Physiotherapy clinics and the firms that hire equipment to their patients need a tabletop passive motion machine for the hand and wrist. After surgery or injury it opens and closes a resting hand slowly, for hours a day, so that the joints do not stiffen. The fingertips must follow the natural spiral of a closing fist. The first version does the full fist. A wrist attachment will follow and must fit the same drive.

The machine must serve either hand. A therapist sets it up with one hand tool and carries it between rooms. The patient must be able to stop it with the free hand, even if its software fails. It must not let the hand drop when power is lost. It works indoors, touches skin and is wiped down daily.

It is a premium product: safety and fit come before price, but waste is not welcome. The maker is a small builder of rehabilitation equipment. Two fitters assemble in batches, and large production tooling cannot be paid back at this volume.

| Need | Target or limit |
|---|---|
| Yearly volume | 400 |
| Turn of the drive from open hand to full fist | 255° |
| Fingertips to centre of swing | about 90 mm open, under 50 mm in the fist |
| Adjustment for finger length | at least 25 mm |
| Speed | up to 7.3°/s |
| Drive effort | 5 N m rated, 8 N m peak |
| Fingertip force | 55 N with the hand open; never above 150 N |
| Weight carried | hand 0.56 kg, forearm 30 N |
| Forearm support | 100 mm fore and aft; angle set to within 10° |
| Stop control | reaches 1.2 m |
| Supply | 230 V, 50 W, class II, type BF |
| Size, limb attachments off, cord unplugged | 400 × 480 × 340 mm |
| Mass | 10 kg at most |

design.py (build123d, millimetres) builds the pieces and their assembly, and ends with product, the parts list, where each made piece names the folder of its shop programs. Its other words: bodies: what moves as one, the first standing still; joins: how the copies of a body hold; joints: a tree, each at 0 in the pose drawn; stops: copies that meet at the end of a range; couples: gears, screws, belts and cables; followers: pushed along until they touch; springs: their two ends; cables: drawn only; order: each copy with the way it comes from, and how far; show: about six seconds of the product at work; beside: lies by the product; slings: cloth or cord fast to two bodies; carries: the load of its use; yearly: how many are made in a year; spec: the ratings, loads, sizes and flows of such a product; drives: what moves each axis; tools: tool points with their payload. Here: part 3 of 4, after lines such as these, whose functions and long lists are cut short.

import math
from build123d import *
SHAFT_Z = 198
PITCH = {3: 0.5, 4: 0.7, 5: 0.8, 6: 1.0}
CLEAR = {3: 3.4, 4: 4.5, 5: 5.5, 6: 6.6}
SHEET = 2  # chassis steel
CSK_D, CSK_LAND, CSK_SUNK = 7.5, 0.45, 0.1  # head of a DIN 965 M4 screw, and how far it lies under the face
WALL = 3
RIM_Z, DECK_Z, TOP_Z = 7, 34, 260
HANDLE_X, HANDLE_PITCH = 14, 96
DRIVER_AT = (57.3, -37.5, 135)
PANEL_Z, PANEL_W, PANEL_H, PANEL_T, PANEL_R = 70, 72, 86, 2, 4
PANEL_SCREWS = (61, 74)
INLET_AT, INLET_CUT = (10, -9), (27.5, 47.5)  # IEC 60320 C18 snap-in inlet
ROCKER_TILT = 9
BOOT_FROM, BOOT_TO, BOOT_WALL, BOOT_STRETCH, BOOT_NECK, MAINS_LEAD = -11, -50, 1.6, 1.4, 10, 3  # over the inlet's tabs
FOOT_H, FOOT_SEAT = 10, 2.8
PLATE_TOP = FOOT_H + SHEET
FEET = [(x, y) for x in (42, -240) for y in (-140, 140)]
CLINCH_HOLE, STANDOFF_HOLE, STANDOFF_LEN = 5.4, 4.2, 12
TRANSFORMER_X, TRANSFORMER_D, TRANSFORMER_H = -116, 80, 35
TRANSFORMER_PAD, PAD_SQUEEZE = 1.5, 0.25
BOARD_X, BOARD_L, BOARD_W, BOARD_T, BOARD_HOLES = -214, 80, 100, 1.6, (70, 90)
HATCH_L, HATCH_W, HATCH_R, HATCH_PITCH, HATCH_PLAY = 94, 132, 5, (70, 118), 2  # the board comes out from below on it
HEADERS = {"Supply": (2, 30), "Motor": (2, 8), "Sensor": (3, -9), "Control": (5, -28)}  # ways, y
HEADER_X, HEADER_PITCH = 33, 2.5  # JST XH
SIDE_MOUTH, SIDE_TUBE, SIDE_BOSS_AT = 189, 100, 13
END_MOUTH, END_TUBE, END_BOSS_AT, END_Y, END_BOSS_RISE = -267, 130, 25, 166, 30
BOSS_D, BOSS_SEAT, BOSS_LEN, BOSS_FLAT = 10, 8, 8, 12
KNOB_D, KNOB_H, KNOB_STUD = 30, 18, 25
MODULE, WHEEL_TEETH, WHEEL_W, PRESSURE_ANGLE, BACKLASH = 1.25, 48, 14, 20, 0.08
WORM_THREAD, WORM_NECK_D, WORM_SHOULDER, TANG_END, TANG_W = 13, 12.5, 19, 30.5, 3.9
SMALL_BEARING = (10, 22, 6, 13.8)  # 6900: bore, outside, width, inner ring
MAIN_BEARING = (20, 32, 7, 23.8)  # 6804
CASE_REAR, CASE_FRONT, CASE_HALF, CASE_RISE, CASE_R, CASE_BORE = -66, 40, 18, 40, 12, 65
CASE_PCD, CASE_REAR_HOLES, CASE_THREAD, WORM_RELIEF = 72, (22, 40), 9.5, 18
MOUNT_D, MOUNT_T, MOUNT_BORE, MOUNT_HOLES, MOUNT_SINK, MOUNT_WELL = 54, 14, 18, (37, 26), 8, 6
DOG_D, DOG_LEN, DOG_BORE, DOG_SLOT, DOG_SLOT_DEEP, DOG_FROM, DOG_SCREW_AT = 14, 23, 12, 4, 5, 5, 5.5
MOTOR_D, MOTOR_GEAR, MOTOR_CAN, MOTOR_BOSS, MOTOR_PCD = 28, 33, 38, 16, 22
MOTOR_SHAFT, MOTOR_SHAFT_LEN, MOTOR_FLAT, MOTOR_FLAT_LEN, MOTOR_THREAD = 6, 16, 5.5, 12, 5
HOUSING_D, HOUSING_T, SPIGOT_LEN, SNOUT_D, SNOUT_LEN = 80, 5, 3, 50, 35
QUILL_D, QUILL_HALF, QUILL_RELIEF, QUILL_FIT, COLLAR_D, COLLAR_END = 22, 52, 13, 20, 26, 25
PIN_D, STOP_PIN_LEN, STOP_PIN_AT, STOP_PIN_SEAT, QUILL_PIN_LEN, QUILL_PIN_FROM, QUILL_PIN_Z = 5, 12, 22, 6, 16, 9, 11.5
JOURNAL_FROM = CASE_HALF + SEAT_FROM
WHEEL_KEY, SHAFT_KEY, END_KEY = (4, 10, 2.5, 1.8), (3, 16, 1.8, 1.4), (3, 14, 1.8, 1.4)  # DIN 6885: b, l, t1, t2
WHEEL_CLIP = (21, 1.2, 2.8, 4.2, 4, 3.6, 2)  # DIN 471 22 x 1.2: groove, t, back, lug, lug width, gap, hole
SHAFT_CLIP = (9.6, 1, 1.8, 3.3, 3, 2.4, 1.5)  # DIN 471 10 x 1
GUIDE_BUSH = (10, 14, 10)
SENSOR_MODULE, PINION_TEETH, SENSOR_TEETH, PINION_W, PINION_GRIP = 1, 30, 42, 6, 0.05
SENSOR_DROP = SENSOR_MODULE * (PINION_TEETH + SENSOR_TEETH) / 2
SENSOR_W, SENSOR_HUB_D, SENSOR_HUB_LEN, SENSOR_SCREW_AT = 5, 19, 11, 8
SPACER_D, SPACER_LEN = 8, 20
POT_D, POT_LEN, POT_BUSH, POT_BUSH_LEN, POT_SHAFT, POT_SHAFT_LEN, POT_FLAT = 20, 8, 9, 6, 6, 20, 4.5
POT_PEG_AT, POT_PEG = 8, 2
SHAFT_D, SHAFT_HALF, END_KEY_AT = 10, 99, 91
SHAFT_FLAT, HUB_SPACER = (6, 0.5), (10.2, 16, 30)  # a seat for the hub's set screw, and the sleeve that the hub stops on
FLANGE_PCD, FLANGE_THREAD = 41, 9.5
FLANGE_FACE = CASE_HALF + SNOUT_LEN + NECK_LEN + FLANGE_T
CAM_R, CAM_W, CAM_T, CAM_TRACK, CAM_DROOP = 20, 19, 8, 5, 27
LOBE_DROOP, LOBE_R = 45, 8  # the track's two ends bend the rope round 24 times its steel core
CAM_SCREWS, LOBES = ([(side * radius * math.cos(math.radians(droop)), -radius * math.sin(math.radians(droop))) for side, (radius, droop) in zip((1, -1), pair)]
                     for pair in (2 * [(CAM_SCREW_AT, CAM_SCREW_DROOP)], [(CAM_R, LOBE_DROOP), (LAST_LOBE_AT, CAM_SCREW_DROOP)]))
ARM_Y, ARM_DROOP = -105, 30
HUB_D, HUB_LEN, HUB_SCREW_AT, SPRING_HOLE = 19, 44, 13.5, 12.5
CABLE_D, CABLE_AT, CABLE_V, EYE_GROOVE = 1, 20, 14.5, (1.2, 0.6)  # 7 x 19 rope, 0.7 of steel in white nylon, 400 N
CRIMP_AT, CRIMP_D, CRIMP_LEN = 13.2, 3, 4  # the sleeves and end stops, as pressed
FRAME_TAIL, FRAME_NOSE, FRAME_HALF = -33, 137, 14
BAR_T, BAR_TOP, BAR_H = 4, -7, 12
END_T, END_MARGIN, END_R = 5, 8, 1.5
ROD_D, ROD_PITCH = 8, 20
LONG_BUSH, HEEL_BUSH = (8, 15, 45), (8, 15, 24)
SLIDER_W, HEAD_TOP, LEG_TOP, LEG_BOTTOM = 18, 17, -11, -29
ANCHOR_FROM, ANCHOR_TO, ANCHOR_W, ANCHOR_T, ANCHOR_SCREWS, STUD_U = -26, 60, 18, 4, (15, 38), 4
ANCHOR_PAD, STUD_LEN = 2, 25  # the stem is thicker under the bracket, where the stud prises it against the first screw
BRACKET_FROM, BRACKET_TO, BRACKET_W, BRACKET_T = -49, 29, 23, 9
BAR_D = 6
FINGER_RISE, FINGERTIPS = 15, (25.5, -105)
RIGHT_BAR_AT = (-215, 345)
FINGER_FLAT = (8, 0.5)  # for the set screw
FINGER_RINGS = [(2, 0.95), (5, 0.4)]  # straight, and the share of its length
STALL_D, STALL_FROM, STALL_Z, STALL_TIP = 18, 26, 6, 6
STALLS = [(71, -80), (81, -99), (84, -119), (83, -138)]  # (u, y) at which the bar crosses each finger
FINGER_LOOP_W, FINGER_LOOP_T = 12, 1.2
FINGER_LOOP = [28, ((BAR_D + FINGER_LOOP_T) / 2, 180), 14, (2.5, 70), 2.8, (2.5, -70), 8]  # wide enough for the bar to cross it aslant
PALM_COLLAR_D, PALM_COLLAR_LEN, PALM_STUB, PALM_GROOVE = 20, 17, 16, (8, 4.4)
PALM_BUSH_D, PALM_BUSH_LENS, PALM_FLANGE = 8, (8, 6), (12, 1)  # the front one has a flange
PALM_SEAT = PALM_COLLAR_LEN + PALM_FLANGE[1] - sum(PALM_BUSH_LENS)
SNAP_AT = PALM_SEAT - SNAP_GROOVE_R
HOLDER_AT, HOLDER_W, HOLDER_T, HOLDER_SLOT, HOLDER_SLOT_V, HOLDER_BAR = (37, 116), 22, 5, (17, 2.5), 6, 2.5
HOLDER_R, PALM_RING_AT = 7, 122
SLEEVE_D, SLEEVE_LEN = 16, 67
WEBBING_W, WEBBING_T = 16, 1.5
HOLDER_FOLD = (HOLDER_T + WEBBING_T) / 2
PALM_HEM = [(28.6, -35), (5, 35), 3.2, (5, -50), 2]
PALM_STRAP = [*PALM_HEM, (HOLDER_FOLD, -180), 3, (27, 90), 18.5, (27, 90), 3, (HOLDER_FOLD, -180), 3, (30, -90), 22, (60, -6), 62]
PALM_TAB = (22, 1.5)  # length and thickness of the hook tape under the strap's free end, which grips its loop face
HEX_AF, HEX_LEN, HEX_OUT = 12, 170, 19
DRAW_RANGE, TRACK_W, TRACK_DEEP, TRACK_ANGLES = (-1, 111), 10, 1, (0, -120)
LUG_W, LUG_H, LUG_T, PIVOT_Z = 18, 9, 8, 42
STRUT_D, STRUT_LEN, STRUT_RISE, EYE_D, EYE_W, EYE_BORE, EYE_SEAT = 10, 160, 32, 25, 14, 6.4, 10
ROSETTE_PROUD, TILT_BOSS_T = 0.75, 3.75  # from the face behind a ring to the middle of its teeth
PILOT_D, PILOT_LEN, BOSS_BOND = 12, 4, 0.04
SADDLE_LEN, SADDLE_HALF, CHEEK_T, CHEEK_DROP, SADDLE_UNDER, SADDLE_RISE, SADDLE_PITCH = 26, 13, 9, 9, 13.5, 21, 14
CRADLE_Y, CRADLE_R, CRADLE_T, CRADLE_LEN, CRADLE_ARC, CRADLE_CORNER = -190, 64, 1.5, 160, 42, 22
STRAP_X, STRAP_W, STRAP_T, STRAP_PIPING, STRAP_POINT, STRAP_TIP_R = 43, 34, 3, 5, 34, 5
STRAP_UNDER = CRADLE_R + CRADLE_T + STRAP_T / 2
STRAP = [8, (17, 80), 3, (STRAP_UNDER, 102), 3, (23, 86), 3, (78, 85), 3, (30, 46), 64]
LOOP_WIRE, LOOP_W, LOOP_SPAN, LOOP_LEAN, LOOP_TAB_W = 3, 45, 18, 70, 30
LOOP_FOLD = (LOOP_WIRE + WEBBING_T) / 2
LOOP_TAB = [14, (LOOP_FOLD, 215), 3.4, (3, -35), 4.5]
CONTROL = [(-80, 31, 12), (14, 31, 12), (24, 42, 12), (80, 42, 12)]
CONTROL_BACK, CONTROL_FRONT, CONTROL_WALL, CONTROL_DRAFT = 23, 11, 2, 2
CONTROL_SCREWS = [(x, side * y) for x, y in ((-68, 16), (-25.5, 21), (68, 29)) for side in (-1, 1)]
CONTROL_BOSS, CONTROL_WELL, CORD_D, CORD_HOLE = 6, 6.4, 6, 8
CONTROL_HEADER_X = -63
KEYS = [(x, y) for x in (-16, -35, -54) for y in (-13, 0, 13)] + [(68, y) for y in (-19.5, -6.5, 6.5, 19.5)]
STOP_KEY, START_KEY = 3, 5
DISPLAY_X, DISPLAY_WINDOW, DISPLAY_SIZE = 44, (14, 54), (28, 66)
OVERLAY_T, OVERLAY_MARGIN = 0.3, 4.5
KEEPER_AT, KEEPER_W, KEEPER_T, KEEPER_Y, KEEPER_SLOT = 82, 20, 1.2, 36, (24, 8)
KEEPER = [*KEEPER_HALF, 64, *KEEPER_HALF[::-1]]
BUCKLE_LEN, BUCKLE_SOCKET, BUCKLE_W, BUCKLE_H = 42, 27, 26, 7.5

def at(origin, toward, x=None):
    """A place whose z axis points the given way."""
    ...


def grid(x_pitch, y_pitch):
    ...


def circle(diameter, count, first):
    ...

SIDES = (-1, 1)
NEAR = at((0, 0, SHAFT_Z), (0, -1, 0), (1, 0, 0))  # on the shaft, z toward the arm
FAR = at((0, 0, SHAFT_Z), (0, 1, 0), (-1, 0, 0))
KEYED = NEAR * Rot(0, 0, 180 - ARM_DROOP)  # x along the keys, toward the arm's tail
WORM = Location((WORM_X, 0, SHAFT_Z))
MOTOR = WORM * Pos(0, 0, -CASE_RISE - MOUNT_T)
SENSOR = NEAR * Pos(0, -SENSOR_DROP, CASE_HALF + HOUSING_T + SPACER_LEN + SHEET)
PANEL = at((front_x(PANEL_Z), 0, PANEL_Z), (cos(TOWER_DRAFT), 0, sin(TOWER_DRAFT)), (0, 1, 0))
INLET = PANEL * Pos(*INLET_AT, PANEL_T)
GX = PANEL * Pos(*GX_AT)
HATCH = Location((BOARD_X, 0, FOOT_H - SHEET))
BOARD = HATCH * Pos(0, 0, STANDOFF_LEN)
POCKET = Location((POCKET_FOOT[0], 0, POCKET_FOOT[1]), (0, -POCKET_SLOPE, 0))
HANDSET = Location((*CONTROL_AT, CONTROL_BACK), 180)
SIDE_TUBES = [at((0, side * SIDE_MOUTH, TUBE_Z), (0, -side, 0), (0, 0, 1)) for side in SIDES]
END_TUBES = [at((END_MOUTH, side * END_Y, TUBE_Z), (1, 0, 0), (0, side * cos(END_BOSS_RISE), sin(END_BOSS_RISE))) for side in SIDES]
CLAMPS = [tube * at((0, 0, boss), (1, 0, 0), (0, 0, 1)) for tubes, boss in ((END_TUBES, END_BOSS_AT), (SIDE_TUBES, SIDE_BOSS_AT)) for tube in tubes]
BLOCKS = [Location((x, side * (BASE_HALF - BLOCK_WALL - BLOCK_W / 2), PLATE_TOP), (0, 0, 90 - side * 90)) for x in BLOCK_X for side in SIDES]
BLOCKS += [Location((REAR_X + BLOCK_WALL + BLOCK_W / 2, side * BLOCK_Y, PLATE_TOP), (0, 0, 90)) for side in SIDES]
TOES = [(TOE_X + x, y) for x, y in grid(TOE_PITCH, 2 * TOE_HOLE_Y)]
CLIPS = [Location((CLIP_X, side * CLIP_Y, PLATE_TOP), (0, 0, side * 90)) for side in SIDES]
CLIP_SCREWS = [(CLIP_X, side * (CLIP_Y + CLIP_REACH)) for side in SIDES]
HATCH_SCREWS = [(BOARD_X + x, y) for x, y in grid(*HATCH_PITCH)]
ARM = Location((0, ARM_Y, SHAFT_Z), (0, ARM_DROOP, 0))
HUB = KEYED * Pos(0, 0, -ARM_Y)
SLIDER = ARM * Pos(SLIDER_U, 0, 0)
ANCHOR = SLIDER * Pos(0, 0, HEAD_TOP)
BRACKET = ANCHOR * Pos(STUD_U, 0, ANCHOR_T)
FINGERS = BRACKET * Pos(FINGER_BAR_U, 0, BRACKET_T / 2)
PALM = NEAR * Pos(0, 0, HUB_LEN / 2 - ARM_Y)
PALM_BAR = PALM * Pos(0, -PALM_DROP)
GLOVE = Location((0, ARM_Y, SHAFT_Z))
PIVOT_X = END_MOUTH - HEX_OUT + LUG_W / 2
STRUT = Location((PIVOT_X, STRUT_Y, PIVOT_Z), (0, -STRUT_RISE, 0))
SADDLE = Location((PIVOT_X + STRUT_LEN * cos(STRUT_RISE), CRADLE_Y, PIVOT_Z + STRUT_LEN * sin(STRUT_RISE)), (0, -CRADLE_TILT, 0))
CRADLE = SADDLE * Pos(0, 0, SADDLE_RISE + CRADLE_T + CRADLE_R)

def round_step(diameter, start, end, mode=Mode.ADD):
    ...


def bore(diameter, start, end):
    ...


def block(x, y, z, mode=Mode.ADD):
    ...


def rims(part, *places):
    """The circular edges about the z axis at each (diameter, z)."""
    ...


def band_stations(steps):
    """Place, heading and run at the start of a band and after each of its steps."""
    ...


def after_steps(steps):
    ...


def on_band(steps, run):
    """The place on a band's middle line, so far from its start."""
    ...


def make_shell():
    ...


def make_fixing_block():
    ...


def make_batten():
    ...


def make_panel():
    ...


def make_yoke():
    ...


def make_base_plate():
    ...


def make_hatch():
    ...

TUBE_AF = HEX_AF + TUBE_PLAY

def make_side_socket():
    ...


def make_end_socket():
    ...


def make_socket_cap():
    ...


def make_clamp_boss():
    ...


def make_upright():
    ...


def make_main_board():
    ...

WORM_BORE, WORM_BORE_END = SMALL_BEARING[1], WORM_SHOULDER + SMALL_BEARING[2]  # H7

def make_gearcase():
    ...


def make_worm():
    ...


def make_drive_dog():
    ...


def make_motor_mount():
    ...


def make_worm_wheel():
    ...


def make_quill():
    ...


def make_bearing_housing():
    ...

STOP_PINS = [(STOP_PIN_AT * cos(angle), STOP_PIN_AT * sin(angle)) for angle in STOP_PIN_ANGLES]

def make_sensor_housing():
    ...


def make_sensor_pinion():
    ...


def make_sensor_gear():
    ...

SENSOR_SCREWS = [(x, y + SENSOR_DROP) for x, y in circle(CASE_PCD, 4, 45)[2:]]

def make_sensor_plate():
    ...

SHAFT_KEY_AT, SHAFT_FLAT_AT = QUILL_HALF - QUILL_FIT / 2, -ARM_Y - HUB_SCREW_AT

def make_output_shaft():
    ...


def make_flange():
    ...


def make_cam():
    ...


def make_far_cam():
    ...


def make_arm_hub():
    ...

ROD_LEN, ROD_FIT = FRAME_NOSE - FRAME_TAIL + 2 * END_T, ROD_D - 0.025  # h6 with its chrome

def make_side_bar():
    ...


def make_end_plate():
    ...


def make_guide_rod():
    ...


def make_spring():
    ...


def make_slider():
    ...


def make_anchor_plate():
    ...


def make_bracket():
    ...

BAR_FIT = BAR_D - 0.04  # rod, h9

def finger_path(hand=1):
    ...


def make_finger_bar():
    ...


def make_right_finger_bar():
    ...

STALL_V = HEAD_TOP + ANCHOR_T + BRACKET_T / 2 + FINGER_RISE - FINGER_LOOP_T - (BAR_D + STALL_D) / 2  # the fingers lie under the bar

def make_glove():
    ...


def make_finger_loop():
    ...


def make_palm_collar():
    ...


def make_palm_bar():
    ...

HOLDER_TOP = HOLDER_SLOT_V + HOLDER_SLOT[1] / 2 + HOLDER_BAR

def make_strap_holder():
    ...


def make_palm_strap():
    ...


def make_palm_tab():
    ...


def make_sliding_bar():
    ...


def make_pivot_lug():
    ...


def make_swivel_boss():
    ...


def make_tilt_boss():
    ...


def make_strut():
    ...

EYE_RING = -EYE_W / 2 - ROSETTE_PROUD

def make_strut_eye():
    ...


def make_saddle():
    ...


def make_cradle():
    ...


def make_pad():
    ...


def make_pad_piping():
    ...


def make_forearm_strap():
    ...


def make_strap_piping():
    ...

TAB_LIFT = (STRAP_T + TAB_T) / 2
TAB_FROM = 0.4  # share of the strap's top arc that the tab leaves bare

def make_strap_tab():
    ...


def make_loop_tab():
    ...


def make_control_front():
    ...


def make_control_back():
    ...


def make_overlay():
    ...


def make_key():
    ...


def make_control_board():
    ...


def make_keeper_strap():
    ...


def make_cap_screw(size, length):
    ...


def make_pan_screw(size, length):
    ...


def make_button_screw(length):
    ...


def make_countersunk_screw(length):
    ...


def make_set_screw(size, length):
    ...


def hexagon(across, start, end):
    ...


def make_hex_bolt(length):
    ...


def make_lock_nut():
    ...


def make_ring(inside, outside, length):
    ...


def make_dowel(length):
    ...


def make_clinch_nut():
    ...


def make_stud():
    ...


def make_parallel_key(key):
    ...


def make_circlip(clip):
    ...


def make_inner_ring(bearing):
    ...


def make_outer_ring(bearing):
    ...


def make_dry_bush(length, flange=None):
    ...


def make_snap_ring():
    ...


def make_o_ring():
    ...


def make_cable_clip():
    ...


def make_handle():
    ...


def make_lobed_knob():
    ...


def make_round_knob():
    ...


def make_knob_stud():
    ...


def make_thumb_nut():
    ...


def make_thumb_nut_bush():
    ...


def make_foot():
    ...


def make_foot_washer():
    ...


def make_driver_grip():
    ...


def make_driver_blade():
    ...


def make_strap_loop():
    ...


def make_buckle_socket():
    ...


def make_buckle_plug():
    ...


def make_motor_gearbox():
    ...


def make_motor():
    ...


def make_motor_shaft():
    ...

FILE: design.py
def make_potentiometer():
    with BuildPart() as part:
        round_step(POT_D, 0, POT_LEN)
        fillet(rims(part, (POT_D, POT_LEN)), 1)
        round_step(POT_BUSH, -POT_BUSH_LEN, 0)
        with Locations((POT_PEG_AT, 0)):
            round_step(POT_PEG, -SHEET, 0)
        with Locations(*[(x, -POT_D / 2 - 1, POT_LEN / 2) for x in (-3, 0, 3)]):
            Box(1.6, 8, 0.5)
        bore(POT_SHAFT + 0.06, -POT_BUSH_LEN, POT_LEN / 2)
    return part.part


def make_potentiometer_shaft():
    with BuildPart() as part:
        round_step(POT_SHAFT, -POT_SHAFT_LEN, POT_LEN / 2)
        chamfer(rims(part, (POT_SHAFT, -POT_SHAFT_LEN)), 0.4)
        block((-POT_SHAFT, POT_SHAFT), (-POT_SHAFT, POT_SHAFT / 2 - POT_FLAT), (-POT_SHAFT_LEN, -POT_BUSH_LEN - 2), Mode.SUBTRACT)
    return part.part


def make_panel_nut(thread, across):
    with BuildPart() as part:
        hexagon(across, 0, 2)
        Hole(thread / 2)
    return part.part


def make_transformer():
    with BuildPart() as part:  # its middle is potted round a hole for the bolt
        round_step(TRANSFORMER_D, 0, TRANSFORMER_H)
        fillet(part.edges().filter_by(GeomType.CIRCLE), 8)
        Hole(CLEAR[5] / 2)
    return part.part


INLET_PINS, INLET_ROCKER, INLET_TAB = (7, -15.5), 14, -32


def make_inlet():
    pin_x, pin_y = INLET_PINS
    with BuildPart() as part:
        with BuildSketch():
            RectangleRounded(31, 51.5, 2)
        extrude(amount=3)
        with BuildSketch():
            RectangleRounded(INLET_CUT[0] - 0.4, INLET_CUT[1] - 0.4, 2.3)
        extrude(amount=INLET_TAB + 8)
        with BuildSketch(Plane.XY.offset(3)):
            with Locations((0, pin_y + 2)):
                Polygon((-12.3, -8.3), (12.3, -8.3), (12.3, 3.3), (7.3, 8.3), (-7.3, 8.3), (-12.3, 3.3), align=None)
        extrude(amount=-16.5, mode=Mode.SUBTRACT)
        for side in SIDES:
            block((side * pin_x - 1, side * pin_x + 1), (pin_y - 2, pin_y + 2), (-14, 1.5))
            with Locations(*[(side * x, y, INLET_TAB + 8) for x, y in (INLET_PINS, (4, INLET_ROCKER - 3.5), (4, INLET_ROCKER + 3.5))]):
                Box(0.8, 4.8, 16)
            with BuildSketch(Plane.XZ):  # snaps
                Polygon(*[(side * (INLET_CUT[0] / 2 + x), z - PANEL_T) for x, z in ((-0.5, -0.1), (1, -0.1), (-0.5, -7))], align=None)
            extrude(amount=4, both=True)
        block((-9.6, 9.6), (INLET_ROCKER - 6.5, INLET_ROCKER + 6.5), (-6, 3), Mode.SUBTRACT)
        with BuildSketch(Plane.XY.offset(3)):  # fuse drawer
            Rectangle(24, 8)
            Rectangle(23, 7, mode=Mode.SUBTRACT)
        extrude(amount=-1.5, mode=Mode.SUBTRACT)
    return part.part


BOOT_MOUTH, BOOT_END = 2 * MAINS_LEAD, BOOT_TO - BOOT_WALL - BOOT_NECK


def make_inlet_boot():
    wide, high = (size - 0.4 - BOOT_STRETCH for size in INLET_CUT)
    with BuildPart() as part:
        with BuildSketch(Plane.XY.offset(BOOT_FROM)):
            RectangleRounded(wide + 2 * BOOT_WALL, high + 2 * BOOT_WALL, 2.3 + BOOT_WALL)
        extrude(amount=BOOT_TO - BOOT_FROM - BOOT_WALL)
        with BuildSketch(Plane.XY.offset(BOOT_FROM)):
            RectangleRounded(wide, high, 2.3)
        extrude(amount=BOOT_TO - BOOT_FROM, mode=Mode.SUBTRACT)
        with Locations((0, INLET_ROCKER)):
            round_step(BOOT_MOUTH + 2 * BOOT_WALL, BOOT_END, BOOT_TO)
            bore(BOOT_MOUTH, BOOT_END, BOOT_TO)
    return part.part


def make_cable_tie():
    neck = BOOT_MOUTH / 2 + BOOT_WALL
    with BuildPart() as part:
        round_step(2 * neck + 2, -1.25, 1.25)
        block((neck, neck + 4), (-2.2, 2.2), (-2.2, 2.2))
        Hole(neck)
    return part.part


def make_rocker():
    with BuildPart() as part:
        with BuildSketch(Plane.XZ):
            Polygon((-8.8, 3.2), (0, 1.8), (8.8, 3.2), (8.2, -3), (-8.2, -3), align=None)
        extrude(amount=6.3, both=True)
    return part.part


GX_CUPS, GX_TAIL, GX_TAIL_D, GX_PLUG_END, GX_SLEEVE_END = -12, 29, 11, 34, 54


def make_gx_socket():
    with BuildPart() as part:
        round_step(16, -7.5, 11.5)
        round_step(19, -2.5, 0)
        bore(13.2, 1, 11.5)
        with PolarLocations(3.8, 5, 126):
            round_step(1.5, GX_CUPS, 9.5)
    return part.part


def make_gx_plug():
    with BuildPart() as part:
        with BuildSketch(Plane.XZ):
            Polygon((0, 1), (6.45, 1), (6.45, 11.7), (7.15, 11.7), (7.15, 13), (6.45, 13), (6.45, 15.2), (8.5, 15.2), (8.5, GX_TAIL), (GX_TAIL_D / 2, GX_TAIL),
                    (GX_TAIL_D / 2, GX_PLUG_END), (CORD_D / 2, GX_PLUG_END), (CORD_D / 2, 16), (0, 16), align=None)
        revolve(axis=Axis.Z)
        with PolarLocations(3.8, 5, 126):
            bore(1.6, 1, 11)
    return part.part


def make_gx_sleeve():
    with BuildPart() as part:
        with Locations((0, 0, GX_TAIL)):
            Cone(7, 4.5, GX_SLEEVE_END - GX_TAIL, align=(Align.CENTER, Align.CENTER, Align.MIN))
        for z in range(GX_PLUG_END + 2, GX_SLEEVE_END - 2, 4):  # the ribs stand between these grooves
            bore(14, z, z + 2)
        round_step(CORD_D + 1.5, GX_PLUG_END, GX_SLEEVE_END)
        bore(GX_TAIL_D, GX_TAIL, GX_PLUG_END)
        Hole(CORD_D / 2)
    return part.part


def make_gx_ring():
    with BuildPart() as part:
        with BuildSketch(Plane.XY.offset(4.5)):
            Circle(9.5)
            with PolarLocations(9.5, 20):
                Rectangle(0.7, 1, mode=Mode.SUBTRACT)
        extrude(amount=10.6)
        bore(16, 4.5, 13)
        Hole(6.55)
    return part.part


PLUG_TOP = 10


def make_header(ways):
    half = (ways + 1) * HEADER_PITCH / 2
    with BuildPart() as part:
        block((-2.9, 2.9), (-half, half), (0, 7))
        block((-2.1, 2.1), (0.8 - half, half - 0.8), (2, 7), Mode.SUBTRACT)
        block((2, 3), (-1, 1), (3, 7), Mode.SUBTRACT)  # keyway
    return part.part


def make_plug(ways):
    half = (ways + 1) * HEADER_PITCH / 2 - 0.78
    with BuildPart() as part:
        block((-2.1, 2.1), (-half, half), (2, PLUG_TOP))
        block((2.1, 2.8), (-0.9, 0.9), (3, PLUG_TOP))  # key
        with GridLocations(0, HEADER_PITCH, 1, ways):
            bore(1.8, PLUG_TOP - 3, PLUG_TOP)
    return part.part


def make_display():
    length, width = DISPLAY_SIZE
    glass = CONTROL_FRONT - CONTROL_WALL - BOARD_T
    with BuildPart() as part:
        block((-length / 2, length / 2), (-width / 2, width / 2), (2.5, 3.5))
        block((4 - length / 2, length / 2 - 4), (3 - width / 2, width / 2 - 3), (3.5, glass))
        block((-length / 2, 2.5 - length / 2), (-20.3, 20.3), (0, 2.5))  # 16 pins
    return part.part


RELIEF_LEN = 18


def make_bend_relief():
    with BuildPart() as part:
        round_step(CORD_HOLE, -CONTROL_WALL - 0.3, 0)
        round_step(CORD_HOLE + 2, -CONTROL_WALL - 2.3, -CONTROL_WALL - 0.3)
        Cone(CORD_HOLE / 2 + 1, CORD_D / 2 + 0.7, RELIEF_LEN, align=(Align.CENTER, Align.CENTER, Align.MIN))
        Hole(CORD_D / 2)
    return part.part


# ---- Places of the small parts
UP, DOWN, FLIP = (0, 0, 1), (0, 0, -1), Rot(180, 0, 0)
ACROSS = Rot(0, 90, 0)  # z along the parent's x
FACES = (NEAR, FAR)
HOUSINGS = [face * Pos(0, 0, CASE_HALF) for face in FACES]
FLANGES = [housing * Pos(0, 0, SNOUT_LEN) for housing in HOUSINGS]
CAMS = [face * Pos(0, 0, FLANGE_FACE) for face in FACES]
MAIN_BEARINGS = [face * Pos(0, 0, JOURNAL_FROM) for face in FACES]
WORM_BEARINGS = [WORM * Pos(0, 0, WORM_SHOULDER), WORM * Pos(0, 0, -WORM_BORE_END)]
COIL_FOOT = PLATE_TOP + TRANSFORMER_PAD - PAD_SQUEEZE
DISC_Z = COIL_FOOT + TRANSFORMER_H + TRANSFORMER_PAD - PAD_SQUEEZE
DOG = MOTOR * Pos(0, 0, DOG_FROM)
SENSOR_GEAR = NEAR * Pos(0, -SENSOR_DROP, COLLAR_END + (PINION_W - SENSOR_W) / 2)
END_PLATES = [ARM * at((u, 0, -ROD_PITCH / 2), (1, 0, 0), (0, 1, 0)) for u in (FRAME_TAIL - END_T, FRAME_NOSE)]
ROPE_RISE = ARM_DROOP - LOBE_DROOP + math.degrees(math.asin((LOBE_R + CABLE_D / 2) / CAM_R))  # the inner rope runs over the cam's first lobe
ROPE_EYES = [ARM * Pos(0, CABLE_AT) * Rot(0, -ROPE_RISE, 0), ARM * Pos(0, -CABLE_AT) * Rot(0, -math.degrees(CABLE_V / FRAME_NOSE), 0)]
STOPS = [ANCHOR * Pos(ANCHOR_TO, -side * CABLE_AT, CABLE_V - HEAD_TOP) * ACROSS for side in SIDES]
FINGER_STRAIGHTS = finger_path().order_edges().filter_by(GeomType.LINE)
FINGER_LOOPS = [ARM * at((u, y, STALL_V + (STALL_D + FINGER_LOOP_T) / 2), (0, -1, 0), (1, 0, 0)) * Pos(FINGER_LOOP[2] / 2 - FINGER_LOOP[0], 0) for u, y in STALLS]
HOLDERS = [PALM_BAR * Pos(0, 0, along) for along in HOLDER_AT]
PALM_STRAP_PLACE = HOLDERS[0] * at((0, HOLDER_TOP - 1, -HOLDER_FOLD), (1, 0, 0), (0, -1, 0)) * after_steps(PALM_HEM).inverse()
HEX_BAR = END_TUBES[0] * Pos(0, 0, -HEX_OUT)
EYES = [STRUT * at((0, 0, 0), (0, -1, 0), (1, 0, 0)), STRUT * at((STRUT_LEN, 0, 0), (0, -1, 0), (-1, 0, 0))]
PARKED = -TUBE_AF / 2  # in the empty side sockets the stud is run down onto the far flat

KNOBS = [clamp * Pos(0, 0, KNOB_STUD + tip) for clamp, tip in zip(CLAMPS, (HEX_AF / 2 - TRACK_DEEP, HEX_AF / 2 - TRACK_DEEP, PARKED, PARKED))]
SMALL_KNOBS = [eye * Pos(0, 0, EYE_W / 2) for eye in EYES]
STRAP_WRAP = STRAP[3][1] / 2
STRAP_PLACE = CRADLE * at((STRAP_X, 0, 0), (1, 0, 0), (0, 1, 0)) * Rot(0, 0, -STRAP_WRAP) * Pos(0, -STRAP_UNDER) * after_steps(STRAP[:3]).inverse()
LOOP_TAB_PLACE = STRAP_PLACE * Pos(STRAP[0], -(STRAP_T + WEBBING_T) / 2) * Rot(0, 0, 180)
TAB_START = band_stations(STRAP)[7][2] + TAB_FROM * STRAP[7][0] * math.radians(STRAP[7][1])
KEEPER_PLACE = POCKET * at((KEEPER_AT, 0, -WALL - KEEPER_T / 2), (1, 0, 0), (0, 1, 0))
BUCKLE = POCKET * at((KEEPER_AT, BUCKLE_SOCKET - BUCKLE_LEN / 2, CONTROL_BACK + CONTROL_FRONT + OVERLAY_T + BUCKLE_H / 2), UP, (0, 1, 0))
SOCKETS = {name: BOARD * Pos(HEADER_X, y, BOARD_T) for name, (_, y) in HEADERS.items()}
CORD_SOCKET = HANDSET * Pos(CONTROL_HEADER_X, 0, 0) * FLIP
RELIEF = HANDSET * at((CONTROL[0][0], 0, 0), (-1, 0, 0))
KEY_PLACES = [HANDSET * Pos(x, y, BOARD_T) for x, y in KEYS]


def keyed(key, shaft_d, middle):
    return KEYED * at((shaft_d / 2 - key[2], 0, middle), (1, 0, 0), (0, 0, 1))


if __name__ == "__main__":
    assembly = Compound(children=[
        Location((0, 0, FOOT_H)) * make_base_plate(),  # Base plate-1
        *[place * make_side_socket() for place in SIDE_TUBES],  # Side socket
        *[place * Pos(0, 0, SIDE_TUBE) * make_socket_cap() for place in SIDE_TUBES],  # Socket cap
        *[place * make_end_socket() for place in END_TUBES],  # End socket
        *[place * Pos(0, 0, BOSS_SEAT) * make_clamp_boss() for place in CLAMPS],  # Clamp boss
        *[Location((x, y, PLATE_TOP)) * make_clinch_nut() for x, y in FEET],  # Foot nut
        *[Location((x, y, FOOT_H)) * FLIP * make_clinch_nut() for x, y in TOES + CLIP_SCREWS],  # Chassis nut
        *[Location((x, y, PLATE_TOP)) * make_clinch_nut() for x, y in HATCH_SCREWS],  # Hatch nut
        HATCH * make_hatch(),  # Hatch-1
        *[HATCH * Pos(x, y) * make_ring(3, STANDOFF_HOLE, STANDOFF_LEN) for x, y in grid(*BOARD_HOLES)],  # Standoff
        *[HATCH * Pos(x, y) * FLIP * make_pan_screw(4, 8) for x, y in grid(*HATCH_PITCH)],  # Hatch screw
        *[Location((x, y, FOOT_H)) * make_foot() for x, y in FEET],  # Foot
        *[Location((x, y, FOOT_H)) * make_foot_washer() for x, y in FEET],  # Foot washer
        *[Location((x, y, FOOT_H - FOOT_SEAT)) * FLIP * make_pan_screw(4, 8) for x, y in FEET],  # Foot screw
        Location((CASE_REAR - SHEET, 0, PLATE_TOP)) * make_upright(),  # Upright-1
        *[Location((x, y, PLATE_TOP + SHEET)) * make_cap_screw(4, 8) for x, y in TOES],  # Toe screw
        NEAR * make_gearcase(),  # Gearcase-1
        *[at((CASE_REAR - SHEET, y, SHAFT_Z + z), (-1, 0, 0)) * make_cap_screw(4, 10) for y, z in grid(*CASE_REAR_HOLES)],  # Case screw
        WORM * make_worm(),  # Worm-1
        *[place * make_inner_ring(SMALL_BEARING) for place in WORM_BEARINGS],  # Worm bearing inner
        *[place * make_outer_ring(SMALL_BEARING) for place in WORM_BEARINGS],  # Worm bearing outer
        MOTOR * make_motor_mount(),  # Motor mount-1
        *[MOTOR * Pos(x, y) * FLIP * make_cap_screw(4, 20) for x, y in grid(*MOUNT_HOLES)],  # Mount screw
        MOTOR * Rot(0, 0, 45) * make_motor_gearbox(),  # Motor gearbox-1
        MOTOR * Rot(0, 0, 90) * make_motor(),  # Motor-1
        MOTOR * make_motor_shaft(),  # Motor shaft-1
        *[MOTOR * Pos(x, y, MOUNT_T - MOUNT_SINK) * make_cap_screw(3, 10) for x, y in circle(MOTOR_PCD, 4, 0)],  # Motor screw
        DOG * make_drive_dog(),  # Drive dog-1
        DOG * Pos(MOTOR_FLAT - MOTOR_SHAFT / 2 + 4, 0, DOG_SCREW_AT) * ACROSS * make_set_screw(4, 4),  # Dog screw-1
        KEYED * make_quill(),  # Quill-1
        KEYED * at((-QUILL_PIN_FROM, 0, QUILL_PIN_Z), (-1, 0, 0)) * make_dowel(QUILL_PIN_LEN),  # Quill pin-1
        KEYED * make_worm_wheel(),  # Worm wheel-1
        keyed(WHEEL_KEY, QUILL_D, 0) * make_parallel_key(WHEEL_KEY),  # Wheel key-1
        KEYED * Pos(0, 0, -WHEEL_W / 2 - WHEEL_CLIP[1]) * make_circlip(WHEEL_CLIP),  # Wheel circlip-1
        KEYED * Pos(0, 0, -QUILL_HALF) * make_ring(GUIDE_BUSH[0], GUIDE_BUSH[1] + 0.03, GUIDE_BUSH[2]),  # Guide bush-1
        NEAR * Pos(0, 0, COLLAR_END) * Rot(0, 0, 180 / PINION_TEETH) * make_sensor_pinion(),  # Sensor pinion-1
        *[place * make_inner_ring(MAIN_BEARING) for place in MAIN_BEARINGS],  # Main bearing inner
        *[place * make_outer_ring(MAIN_BEARING) for place in MAIN_BEARINGS],  # Main bearing outer
        HOUSINGS[0] * make_sensor_housing(),  # Sensor housing-1
        *[HOUSINGS[0] * Pos(x, y, STOP_PIN_SEAT - SPIGOT_LEN) * FLIP * make_dowel(STOP_PIN_LEN) for x, y in STOP_PINS],  # Stop pin
        HOUSINGS[1] * make_bearing_housing(),  # Bearing housing-1
        *[place * Pos(x, y, HOUSING_T) * make_cap_screw(4, 12) for place, count in zip(HOUSINGS, (2, 4)) for x, y in circle(CASE_PCD, 4, 45)[:count]],  # Housing screw
        SENSOR * Pos(0, 0, -SHEET) * make_sensor_plate(),  # Sensor plate-1
        *[SENSOR * Pos(x, y, -SHEET - SPACER_LEN) * make_ring(4.3, SPACER_D, SPACER_LEN) for x, y in SENSOR_SCREWS],  # Sensor spacer
        *[SENSOR * Pos(x, y) * make_cap_screw(4, 35) for x, y in SENSOR_SCREWS],  # Sensor screw
        SENSOR * make_potentiometer(),  # Potentiometer-1
        SENSOR * make_potentiometer_shaft(),  # Potentiometer shaft-1
        SENSOR * Pos(0, 0, -SHEET - 2) * make_panel_nut(POT_BUSH, 12),  # Potentiometer nut-1
        SENSOR_GEAR * make_sensor_gear(),  # Sensor gear-1
        SENSOR_GEAR * at((0, POT_SHAFT / 2 - POT_FLAT - 8, SENSOR_SCREW_AT), (0, -1, 0)) * make_set_screw(3, 8),  # Gear screw-1
        Location((TRANSFORMER_X, 0, COIL_FOOT)) * make_transformer(),  # Transformer-1
        *[Location((TRANSFORMER_X, 0, z)) * make_ring(12, 66, TRANSFORMER_PAD) for z in (PLATE_TOP, DISC_Z - TRANSFORMER_PAD)],  # Transformer pad
        Location((TRANSFORMER_X, 0, DISC_Z)) * make_ring(5.3, 60, 1.5),  # Transformer disc-1
        Location((TRANSFORMER_X, 0, FOOT_H)) * FLIP * make_hex_bolt(50),  # Transformer bolt-1
        Location((TRANSFORMER_X, 0, DISC_Z + 1.5)) * make_lock_nut(),  # Transformer nut-1
        BOARD * make_main_board(),  # Main board-1
        *[BOARD * Pos(x, y, BOARD_T) * make_pan_screw(3, 8) for x, y in grid(*BOARD_HOLES)],  # Board screw
        SOCKETS["Supply"] * make_header(2),  # Supply header-1
        SOCKETS["Supply"] * make_plug(2),  # Supply plug-1
        SOCKETS["Motor"] * make_header(2),  # Motor header-1
        SOCKETS["Motor"] * make_plug(2),  # Motor plug-1
        SOCKETS["Sensor"] * make_header(3),  # Sensor header-1
        SOCKETS["Sensor"] * make_plug(3),  # Sensor plug-1
        SOCKETS["Control"] * make_header(5),  # Control header-1
        SOCKETS["Control"] * make_plug(5),  # Control plug-1
        *[place * make_cable_clip() for place in CLIPS],  # Cable clip
        *[Location((x, y, PLATE_TOP + 2.4)) * make_pan_screw(4, 8) for x, y in CLIP_SCREWS],  # Clip screw
        Location((0, 0, 0)) * make_shell(),  # Shell-1
        *[place * make_fixing_block() for place in BLOCKS],  # Fixing block
        *[place * Pos(0, 0, -SHEET) * FLIP * make_pan_screw(3.5, 13) for place in BLOCKS],  # Shell screw
        *[PANEL * Pos(side * PANEL_SCREWS[0] / 2, 0, -WALL) * make_batten() for side in SIDES],  # Batten
        Location((HANDLE_X, 0, TOP_Z)) * make_handle(),  # Handle-1
        Location((HANDLE_X, 0, TOP_Z - WALL)) * make_yoke(),  # Yoke-1
        *[Location((HANDLE_X, side * HANDLE_PITCH / 2, TOP_Z - WALL - SHEET)) * FLIP * make_cap_screw(5, 16) for side in SIDES],  # Handle screw
        PANEL * make_panel(),  # Panel-1
        *[PANEL * Pos(x, y, PANEL_T) * make_pan_screw(2.9, 13) for x, y in grid(*PANEL_SCREWS)],  # Panel screw
        INLET * make_inlet(),  # Mains inlet-1
        INLET * make_inlet_boot(),  # Inlet boot-1
        INLET * Pos(0, INLET_ROCKER, BOOT_END + BOOT_NECK / 2) * make_cable_tie(),  # Cable tie-1
        INLET * Location((0, INLET_ROCKER, 2), (0, -ROCKER_TILT, 0)) * make_rocker(),  # Mains rocker-1
        GX * make_gx_socket(),  # Control socket-1
        GX * Pos(0, 0, PANEL_T) * make_panel_nut(16, 18),  # Socket nut-1
        GX * make_gx_plug(),  # Cord plug-1
        GX * make_gx_ring(),  # Cord plug ring-1
        GX * make_gx_sleeve(),  # Cord plug sleeve-1
        Location(DRIVER_AT) * make_driver_grip(),  # Driver grip-1
        Location(DRIVER_AT) * make_driver_blade(),  # Driver blade-1
        *[place * make_lobed_knob() for place in KNOBS],  # Lobed knob
        *[place * make_knob_stud() for place in KNOBS],  # Lobed knob stud
        KEYED * make_output_shaft(),  # Output shaft-1
        keyed(SHAFT_KEY, SHAFT_D, SHAFT_KEY_AT) * make_parallel_key(SHAFT_KEY),  # Shaft key-1
        *[keyed(END_KEY, SHAFT_D, -side * END_KEY_AT) * make_parallel_key(END_KEY) for side in SIDES],  # End key
        *[face * Pos(0, 0, QUILL_HALF) * make_circlip(SHAFT_CLIP) for face in FACES],  # Shaft circlip
        *[face * Pos(0, 0, QUILL_HALF + SHAFT_CLIP[1]) * make_ring(*HUB_SPACER) for face in FACES],  # Hub spacer
        *[place * make_flange() for place in FLANGES],  # Flange
        *[place * Pos(x, y, -CSK_SUNK) * make_countersunk_screw(40) for place in CAMS for x, y in circle(FLANGE_PCD, 3, 30)],  # Flange screw
        CAMS[0] * make_cam(),  # Cam-1
        CAMS[1] * make_far_cam(),  # Far cam-1
        *[place * Pos(x, y, CAM_T - CSK_SUNK) * make_countersunk_screw(16) for place in CAMS for x, y in CAM_SCREWS],  # Cam screw
        HUB * make_arm_hub(),  # Arm hub-1
        *[HUB * at((0, -tip - 5, side * HUB_SCREW_AT), (0, -1, 0)) * make_set_screw(4, 5) for side, tip in ((-1, SHAFT_D / 2 - SHAFT_FLAT[1]), (1, PALM_GROOVE[0] / 2))],  # Hub screw
        *[ARM * at((0, y, 0), (0, -1, 0), (1, 0, 0)) * make_side_bar() for y in (FRAME_HALF, BAR_T - FRAME_HALF)],  # Side bar
        *[place * make_end_plate() for place in END_PLATES],  # End plate
        *[ARM * Pos(FRAME_TAIL - END_T, 0, v) * ACROSS * make_guide_rod() for v in (0, -ROD_PITCH)],  # Guide rod
        *[place * at((0, side * ((ROD_PITCH + ROD_FIT) / 2 + 4), END_T / 2), (0, side, 0)) * make_set_screw(3, 4) for place in END_PLATES for side in SIDES],  # Rod screw
        ARM * Pos(FRAME_TAIL, 0, 0) * ACROSS * make_spring(),  # Spring-1
        SLIDER * make_slider(),  # Slider-1
        *[SLIDER * Pos(0, 0, v) * ACROSS * make_ring(*LONG_BUSH) for v in (0, -ROD_PITCH)],  # Long slider bush
        SLIDER * Pos(-HEEL_BUSH[2], 0, -ROD_PITCH) * ACROSS * make_ring(*HEEL_BUSH),  # Slider bush-1
        ANCHOR * make_anchor_plate(),  # Anchor plate-1
        *[ANCHOR * Pos(u, 0, ANCHOR_T - CSK_SUNK) * make_countersunk_screw(12) for u in ANCHOR_SCREWS],  # Anchor screw
        ANCHOR * Pos(STUD_U, 0, -ANCHOR_PAD) * make_stud(),  # Stud-1
        *[place * Pos(CRIMP_AT - CRIMP_LEN / 2, 0, CABLE_D / 2) * ACROSS * make_ring(2 * CABLE_D, CRIMP_D, CRIMP_LEN) for place in ROPE_EYES],  # Crimp sleeve
        *[place * make_ring(CABLE_D + 0.1, CRIMP_D, CRIMP_LEN) for place in STOPS],  # Cable stop
        BRACKET * make_bracket(),  # Bracket-1
        BRACKET * Pos(0, 0, BRACKET_T) * make_thumb_nut(),  # Thumb nut-1
        BRACKET * Pos(0, 0, BRACKET_T) * make_thumb_nut_bush(),  # Thumb nut bush-1
        FINGERS * make_finger_bar(),  # Finger bar-1
        FINGERS * at((FINGER_FLAT[1] - BAR_D / 2 - 6, 0, 0), (-1, 0, 0)) * make_set_screw(4, 6),  # Finger bar screw-1
        *[FINGERS * at(FINGER_STRAIGHTS[i] @ share, FINGER_STRAIGHTS[i] % share) * make_o_ring() for i, share in FINGER_RINGS],  # Finger ring
        *[place * make_finger_loop() for place in FINGER_LOOPS],  # Finger loop
        GLOVE * make_glove(),  # Glove-1
        at((*RIGHT_BAR_AT, FINGER_RISE + BAR_FIT / 2), DOWN, (0, 1, 0)) * make_right_finger_bar(),  # Right finger bar-1
        PALM * make_palm_collar(),  # Palm collar-1
        PALM * Pos(0, 0, PALM_COLLAR_LEN) * make_dry_bush(PALM_BUSH_LENS[0], PALM_FLANGE[0]),  # Palm front bush-1
        PALM * Pos(0, 0, PALM_SEAT) * make_dry_bush(PALM_BUSH_LENS[1]),  # Palm rear bush-1
        PALM * Pos(0, 0, SNAP_AT) * make_snap_ring(),  # Palm snap ring-1
        PALM_BAR * Rot(0, -90, 0) * make_palm_bar(),  # Palm bar-1
        *[place * make_strap_holder() for place in HOLDERS],  # Strap holder
        *[place * at((0, -BAR_FIT / 2 - 4, 0), (0, -1, 0)) * make_set_screw(3, 4) for place in HOLDERS],  # Holder screw
        PALM_BAR * Pos(0, 0, (sum(HOLDER_AT) - SLEEVE_LEN) / 2) * make_ring(BAR_FIT, SLEEVE_D, SLEEVE_LEN),  # Palm sleeve-1
        PALM_BAR * Pos(0, 0, PALM_RING_AT) * make_o_ring(),  # Palm ring-1
        PALM_STRAP_PLACE * make_palm_strap(),  # Palm strap-1
        PALM_STRAP_PLACE * after_steps(PALM_STRAP[:-3]) * Pos(0, -(WEBBING_T + PALM_TAB[1]) / 2) * make_palm_tab(),  # Palm tab-1
        HEX_BAR * make_sliding_bar(),  # Sliding bar-1
        at((PIVOT_X, LUG_T / 2 - END_Y, PIVOT_Z), (0, -1, 0), (1, 0, 0)) * make_pivot_lug(),  # Pivot lug-1
        STRUT * Pos(EYE_SEAT, 0, 0) * ACROSS * make_strut(),  # Strut-1
        EYES[0] * Pos(0, 0, EYE_RING - ROSETTE_PROUD - LUG_T / 2) * make_swivel_boss(),  # Swivel boss-1
        EYES[1] * Pos(0, 0, EYE_RING) * make_tilt_boss(),  # Tilt boss-1
        *[place * make_strut_eye() for place in EYES],  # Strut eye
        *[place * make_round_knob() for place in SMALL_KNOBS],  # Round knob
        SADDLE * make_saddle(),  # Saddle-1
        CRADLE * make_cradle(),  # Cradle-1
        *[CRADLE * Pos(side * SADDLE_PITCH / 2, 0, 0.12 - CRADLE_R) * make_button_screw(8) for side in SIDES],  # Cradle screw
        CRADLE * make_pad(),  # Pad-1
        CRADLE * make_pad_piping(),  # Pad piping-1
        STRAP_PLACE * make_forearm_strap(),  # Forearm strap-1
        STRAP_PLACE * make_strap_piping(),  # Strap piping-1
        STRAP_PLACE * on_band(STRAP, TAB_START) * Pos(0, -TAB_LIFT) * make_strap_tab(),  # Strap tab-1
        LOOP_TAB_PLACE * make_loop_tab(),  # Loop tab-1
        LOOP_TAB_PLACE * Pos(LOOP_TAB[0], LOOP_FOLD) * Rot(0, 0, LOOP_LEAN) * Rot(90, 0, 0) * make_strap_loop(),  # Strap loop-1
        HANDSET * FLIP * make_control_back(),  # Control back-1
        HANDSET * make_control_front(),  # Control front-1
        HANDSET * Pos(0, 0, CONTROL_FRONT) * make_overlay(),  # Overlay-1
        HANDSET * make_control_board(),  # Control board-1
        HANDSET * Pos(DISPLAY_X, 0, BOARD_T) * make_display(),  # Display-1
        *[place * make_key() for i, place in enumerate(KEY_PLACES) if i != STOP_KEY],  # Key
        KEY_PLACES[STOP_KEY] * make_key(),  # Stop key-1
        *[HANDSET * Pos(x, y, -CONTROL_WALL) * FLIP * make_pan_screw(2.9, 9.5) for x, y in CONTROL_SCREWS],  # Control screw
        CORD_SOCKET * make_header(5),  # Cord header-1
        CORD_SOCKET * make_plug(5),  # Cord housing-1
        RELIEF * make_bend_relief(),  # Bend relief-1
        KEEPER_PLACE * on_band(KEEPER, band_stations(KEEPER)[-1][2] / 2).inverse() * make_keeper_strap(),  # Keeper strap-1
        BUCKLE * Rot(0, 0, 180) * make_buckle_socket(),  # Buckle socket-1
        BUCKLE * make_buckle_plug(),  # Buckle plug-1
    ])


# ---- The product
ALUMINIUM, STAINLESS, STEEL = "aluminium 6061-T6", "stainless steel 304", "mild steel S235"
HARD_STAINLESS = "stainless steel 420"  # hardened: the most that the drive gives at the fingers, 125 N, puts 580 MPa in the finger bar
DUPLEX = "stainless steel 1.4462"  # yields at 450 MPa or more: the same 125 N puts 240 MPa in the side bars, where they are notched for the hub
POLISHED, BLACK, ZINC = "polished stainless steel", "black plastic", "zinc steel"


def spot(place, x=0, y=0, z=0):
    return [round(value, 3) for value in (place * Pos(x, y, z)).position]


def way(place, x=0, y=0, z=1):
    return [round(value, 5) for value in (place * Pos(x, y, z)).position - place.position]


def copies(name, *numbers):
    return [f"{name}-{i}" for i in (range(1, numbers[0] + 1) if len(numbers) == 1 else numbers)]


def made(name, material, finish, threads=None, **more):
    return {name: {"folder": name.lower().replace(" ", "_"), "material": material, "finish": finish, **({"threads": threads} if threads else {}), **more}}


def bought(name, what, material=None, finish=None, grams=None, **more):
    given = {"material": material, "finish": finish, "grams": grams}
    return {name: {"bought": what, **{key: value for key, value in given.items() if value}, **more}}


def thread(male, size, start, end, pitch=None):
    return {"male": male, "d": size, "pitch": pitch or PITCH[size], "from": list(start), "to": list(end)}


def countersunk(name, length):
    return bought(name, f"cross-recessed countersunk screw DIN 965 M4x{length}, A2", STAINLESS, "steel", round(0.35 + 0.078 * length, 1),
                  threads=[thread(True, 4, (0, 0, 2 - CSK_D / 2 - CSK_LAND), (0, 0, -length))])


def connector(header, plug, ways):
    return {**bought(header, f"JST XH header, {ways} ways, 3 A", "pa6", "white plastic", 0.1 * ways),
            **bought(plug, f"JST XH plug housing with crimps, {ways} ways, 3 A", "pa6", "white plastic", 0.1 * ways)}


def put(names, direction, travel=40, **more):
    return {"put": [names] if isinstance(names, str) else names, "from": list(direction), "travel": travel, **more}


def laid(name, how="threaded"):
    return {"put": [name], "in_place": how}


GEAR_MOTOR = "planetary gear motor 28 mm, 24 V, 60 rpm, 0.6 N m"
POTENTIOMETER = "conductive plastic potentiometer 10k, 340 degrees, D shaft 6, M9 bush"
TRANSFORMER = "medical toroidal transformer 230 V to 18 V, 50 VA, class II, centre potted, with thermal fuse, pads and mounting disc"
MAINS_INLET = "IEC 60320 C18 appliance inlet, class II, with two-pole switch and fuse T 500 mA, snap-in"
GX_SOCKET, GX_PLUG = "round panel socket, GX16 series, 5 pins, 5 A", "round cable plug, GX16 series, 5 contacts, 5 A, with cord clamp and bend relief"
LOBED_KNOB, THUMB_NUT = "six-lobed knob 30, M6x25 stud", "knurled thumb nut 20, M5 steel bush"
FOOT, LINED_STRIP = "rubber foot 20 x 10, screw hole M4, 9 kg", "mild steel strip with sintered bronze and PTFE lining"
STUD_THREAD = [thread(True, 6, (0, 0, 0), (0, 0, -KNOB_STUD))]

PIECES = {
    **made("Shell", "ABS", "#f1efe8 plastic"), **made("Fixing block", "ABS", "#f1efe8 plastic"), **made("Batten", "ABS", "#f1efe8 plastic"),
    **made("Panel", "ABS V0", BLACK), **made("Yoke", "steel DC01", ZINC), **made("Base plate", "steel DC01", ZINC), **made("Upright", "steel DC01", ZINC),
    **made("Hatch", "steel DC01", ZINC), **made("Side socket", STEEL, ZINC), **made("End socket", STEEL, ZINC), **made("Clamp boss", STEEL, ZINC),
    **made("Socket cap", "steel DC01", ZINC),
    **made("Main board", "FR4", "green plastic"), **made("Control board", "FR4", "green plastic"),
    **made("Gearcase", ALUMINIUM, "aluminium"), **made("Motor mount", ALUMINIUM, "aluminium"),
    **made("Bearing housing", ALUMINIUM, "aluminium"), **made("Sensor housing", ALUMINIUM, "aluminium"),
    **made("Worm", "steel C45", "steel"), **made("Drive dog", "steel C45", "steel"),
    **made("Quill", "steel C45", "steel"), **made("Output shaft", HARD_STAINLESS, POLISHED),
    **made("Sensor pinion", "brass C360", "brass"), **made("Sensor gear", ALUMINIUM, "aluminium"), **made("Sensor plate", "steel DC01", ZINC),
    **made("Flange", ALUMINIUM, "aluminium"), **made("Cam", ALUMINIUM, "aluminium"), **made("Far cam", ALUMINIUM, "aluminium"),
    **made("Arm hub", STAINLESS, POLISHED), **made("Side bar", DUPLEX, POLISHED), **made("End plate", STAINLESS, POLISHED),
    **made("Guide rod", "bearing steel 100Cr6", "chrome"), **made("Spring", STAINLESS, "stainless steel"),
    **made("Slider", ALUMINIUM, "aluminium"), **made("Anchor plate", ALUMINIUM, "aluminium"), **made("Bracket", ALUMINIUM, "aluminium"),
    **made("Finger bar", HARD_STAINLESS, POLISHED), **made("Palm bar", HARD_STAINLESS, POLISHED), **made("Palm collar", "brass C360", "nickel"),
    **made("Right finger bar", HARD_STAINLESS, POLISHED), **made("Strap holder", ALUMINIUM, "aluminium"), **made("Palm strap", "fabric", "#a9abb0 fabric"),
    **made("Palm tab", "fabric", "#a9abb0 fabric"), **made("Finger loop", "fabric", "#1d1d20 fabric"),
    **made("Sliding bar", STAINLESS, POLISHED), **made("Pivot lug", STAINLESS, POLISHED),
    **made("Strut", STAINLESS, POLISHED), **made("Strut eye", STAINLESS, POLISHED),
    **made("Swivel boss", STAINLESS, "stainless steel", [thread(False, 6, *[(0, 0, side * (LUG_T / 2 + ROSETTE_PROUD + PILOT_LEN)) for side in SIDES])]),
    **made("Tilt boss", STAINLESS, "stainless steel", [thread(False, 6, (0, 0, PILOT_LEN), (0, 0, -TILT_BOSS_T - LUG_T))]),
    **made("Saddle", ALUMINIUM, "aluminium"), **made("Cradle", "aluminium 5052-H32", "aluminium"),
    **made("Pad", "felt", "#d5d5d6 fabric"),

    **made("Forearm strap", "fabric", "#c6c9d6 fabric"), **made("Strap tab", "fabric", "#23232b fabric"),
    **made("Control front", "ABS", BLACK), **made("Control back", "ABS", BLACK), **made("Overlay", "PET", "#8fd8dc plastic"),
    **made("Key", "silicone", "#eeeeea plastic"), "Stop key": made("Key", "silicone", "#e8552d plastic")["Key"],
    **made("Keeper strap", "fabric", "black fabric"), **made("Loop tab", "fabric", "#c6c9d6 fabric"),
    **bought("Foot nut", "CLINCH M4"), **bought("Chassis nut", "CLINCH M4"), **bought("Standoff", "STANDOFF M3x12"), **bought("Stud", f"STUD M5x{STUD_LEN}"),
    **bought("Hatch nut", "CLINCH M4"), **bought("Hatch screw", "ISO7045 M4x8"),
    **bought("Foot screw", "ISO7045 M4x8"), **bought("Clip screw", "ISO7045 M4x8"), **bought("Board screw", "ISO7045 M3x8"),
    **bought("Toe screw", "ISO4762 M4x8"), **bought("Case screw", "ISO4762 M4x10, with thread lock"), **bought("Housing screw", "ISO4762 M4x12"),
    **bought("Mount screw", "ISO4762 M4x20"), **bought("Sensor screw", "ISO4762 M4x35"), **bought("Motor screw", "ISO4762 M3x10, with thread lock"),
    **bought("Handle screw", "ISO4762 M5x16, with nylon locking patch"), **bought("Cradle screw", "ISO7380 M4x8, with thread lock"),
    **bought("Shell screw", "TAPPING 3.5x13"), **bought("Panel screw", "TAPPING 2.9x13"), **bought("Control screw", "TAPPING 2.9x9.5"),
    **bought("Dog screw", "ISO4026 M4x4, with thread lock"), **bought("Hub screw", "ISO4026 M4x5, with nylon locking patch"),
    **bought("Quill pin", "ISO2338 5x16"), **bought("Stop pin", "ISO2338 5x12"),
    **bought("Finger bar screw", "ISO4026 M4x6"), **bought("Rod screw", "ISO4026 M3x4, with thread lock"), **bought("Holder screw", "ISO4026 M3x4"),
    **bought("Gear screw", "ISO4026 M3x8, with thread lock"), **bought("Transformer bolt", "ISO4017 M5x50"), **bought("Transformer nut", "ISO7040 M5"),
    **countersunk("Flange screw", 40), **countersunk("Cam screw", 16), **countersunk("Anchor screw", 12),
    **bought("Worm bearing inner", "BEARING 6900"), **bought("Worm bearing outer", "BEARING 6900"),
    **bought("Main bearing inner", "BEARING 6804"), **bought("Main bearing outer", "BEARING 6804"),
    **bought("Palm front bush", "flanged composite bush 6 x 8 x 8, flange 12", LINED_STRIP, "tin-plated steel", 1.79),
    **bought("Palm rear bush", "wrapped composite bush 6 x 8 x 6", LINED_STRIP, "tin-plated steel", 0.99),
    **bought("Palm snap ring", "round wire snap ring DIN 7993 A6, on a shaft 6, wire 0.8", "spring steel", "steel, oiled", 0.07, flexible=True),
    **bought("Worm wheel", "throated worm wheel, module 1.25, 48 teeth, for a single-start right-hand worm of pitch diameter 16, bore 22 H7 with keyway",
             "phosphor bronze", "bronze", 240),
    **bought("Wheel key", "parallel key DIN6885 A 4 x 4 x 10, steel C45", "steel C45", "bright steel", 1.15),
    **bought("Shaft key", "parallel key DIN6885 A 3 x 3 x 16, steel C45", "steel C45", "bright steel", 1.08),
    **bought("End key", "parallel key DIN6885 A 3 x 3 x 14, steel C45", "steel C45", "bright steel", 0.94),
    **bought("Wheel circlip", "shaft circlip DIN 471 22 x 1.2, groove 21 x 1.3", "spring steel", "blackened spring steel", 1.5),
    **bought("Shaft circlip", "shaft circlip DIN 471 10 x 1, groove 9.6 x 1.1", "spring steel", "blackened spring steel", 0.43),
    **bought("Guide bush", "sintered bronze bush 10 x 14 x 10", "sintered bronze SINT-A50, oil-soaked", "bronze", 5),
    **bought("Slider bush", "linear ball bush 8 x 15 x 24, standard, 274 N", "bearing steel", "ground steel", 16),
    **bought("Long slider bush", "linear ball bush 8 x 15 x 45, long, 431 N", "bearing steel", "ground steel", 31),
    **bought("Hub spacer", "aluminium round spacer M10 x 30, plain, outside 16", "aluminium", "aluminium", 9.7),
    **bought("Sensor spacer", "aluminium round spacer M4 x 20, plain, outside 8", "aluminium", "aluminium", 1.9),
    **bought("Foot", FOOT, "rubber", "black rubber", 2.8), **bought("Foot washer", FOOT, ZINC, ZINC, 0.6),
    **bought("Cable clip", "nylon P-clip 6 mm, 10 wide, M4, black", "pa6", BLACK, 0.65, flexible=True),
    **bought("Motor gearbox", GEAR_MOTOR, "steel and zinc", "steel", 85.8, threads=[thread(False, 3, (x, y, 0), (x, y, -MOTOR_THREAD)) for x, y in circle(MOTOR_PCD, 4, 45)]),
    **bought("Motor", GEAR_MOTOR, ZINC, "grey zinc steel", 85), **bought("Motor shaft", GEAR_MOTOR, "steel C45", "steel", 5.3),
    **bought("Potentiometer", POTENTIOMETER, "pa6", "blue plastic", 12, threads=[thread(True, POT_BUSH, (0, 0, 0), (0, 0, -POT_BUSH_LEN), 0.75)]),
    **bought("Potentiometer shaft", POTENTIOMETER, STAINLESS, "steel", 5),
    **bought("Potentiometer nut", "panel nut M9x0.75", "brass", "nickel", 1, threads=[thread(False, POT_BUSH, (0, 0, 0), (0, 0, 2), 0.75)]),
    **bought("Transformer", TRANSFORMER, "copper and iron", "#b5702d plastic", 650), **bought("Transformer disc", TRANSFORMER, ZINC, ZINC, 33),
    **bought("Transformer pad", TRANSFORMER, "rubber CR", "black rubber", 6),
    **bought("Inlet boot", "insulating boot for a switched IEC inlet, 30 x 50 x 50", "TPE", "black rubber", 10),
    **bought("Cable tie", "nylon cable tie 2.5 x 100", "pa6", "white plastic", 0.3, flexible=True),
    **connector("Supply header", "Supply plug", 2), **connector("Motor header", "Motor plug", 2), **connector("Sensor header", "Sensor plug", 3),
    **connector("Control header", "Control plug", 5), **connector("Cord header", "Cord housing", 5),
    **bought("Mains inlet", MAINS_INLET, "pa6", BLACK, 27), **bought("Mains rocker", MAINS_INLET, "pc", BLACK, 1.5),
    **bought("Control socket", GX_SOCKET, "zinc alloy", "nickel", 12, threads=[thread(True, 16, (0, 0, 0), (0, 0, 11.5), 1)]),
    **bought("Socket nut", "panel nut M16x1", "brass", "nickel", 1.4, threads=[thread(False, 16, (0, 0, 0), (0, 0, 2), 1)]),
    **bought("Cord plug", GX_PLUG, "zinc alloy", "nickel", 18), **bought("Cord plug sleeve", GX_PLUG, "TPE", "black rubber", 1.2),
    **bought("Cord plug ring", GX_PLUG, "zinc alloy", "nickel", 5.8, threads=[thread(False, 16, (0, 0, 4.5), (0, 0, 13), 1)]),
    **bought("Display", "character LCD module 16 x 2, 66 x 28, 5 V", "glass", "#7da32a plastic", 15),
    **bought("Bend relief", "cord grip and bend relief for 6 mm cord", "TPE", "black rubber", 1.2),
    **bought("Handle", "bridge handle, 96 centres, M5 inserts", "PA6-GF30", "#2c2c30 plastic", 55,
             threads=[thread(False, 5, (0, side * HANDLE_PITCH / 2, 0), (0, side * HANDLE_PITCH / 2, 13)) for side in SIDES]),
    **bought("Lobed knob", LOBED_KNOB, "pa6", BLACK, 8), **bought("Lobed knob stud", LOBED_KNOB, ZINC, ZINC, 6, threads=STUD_THREAD),
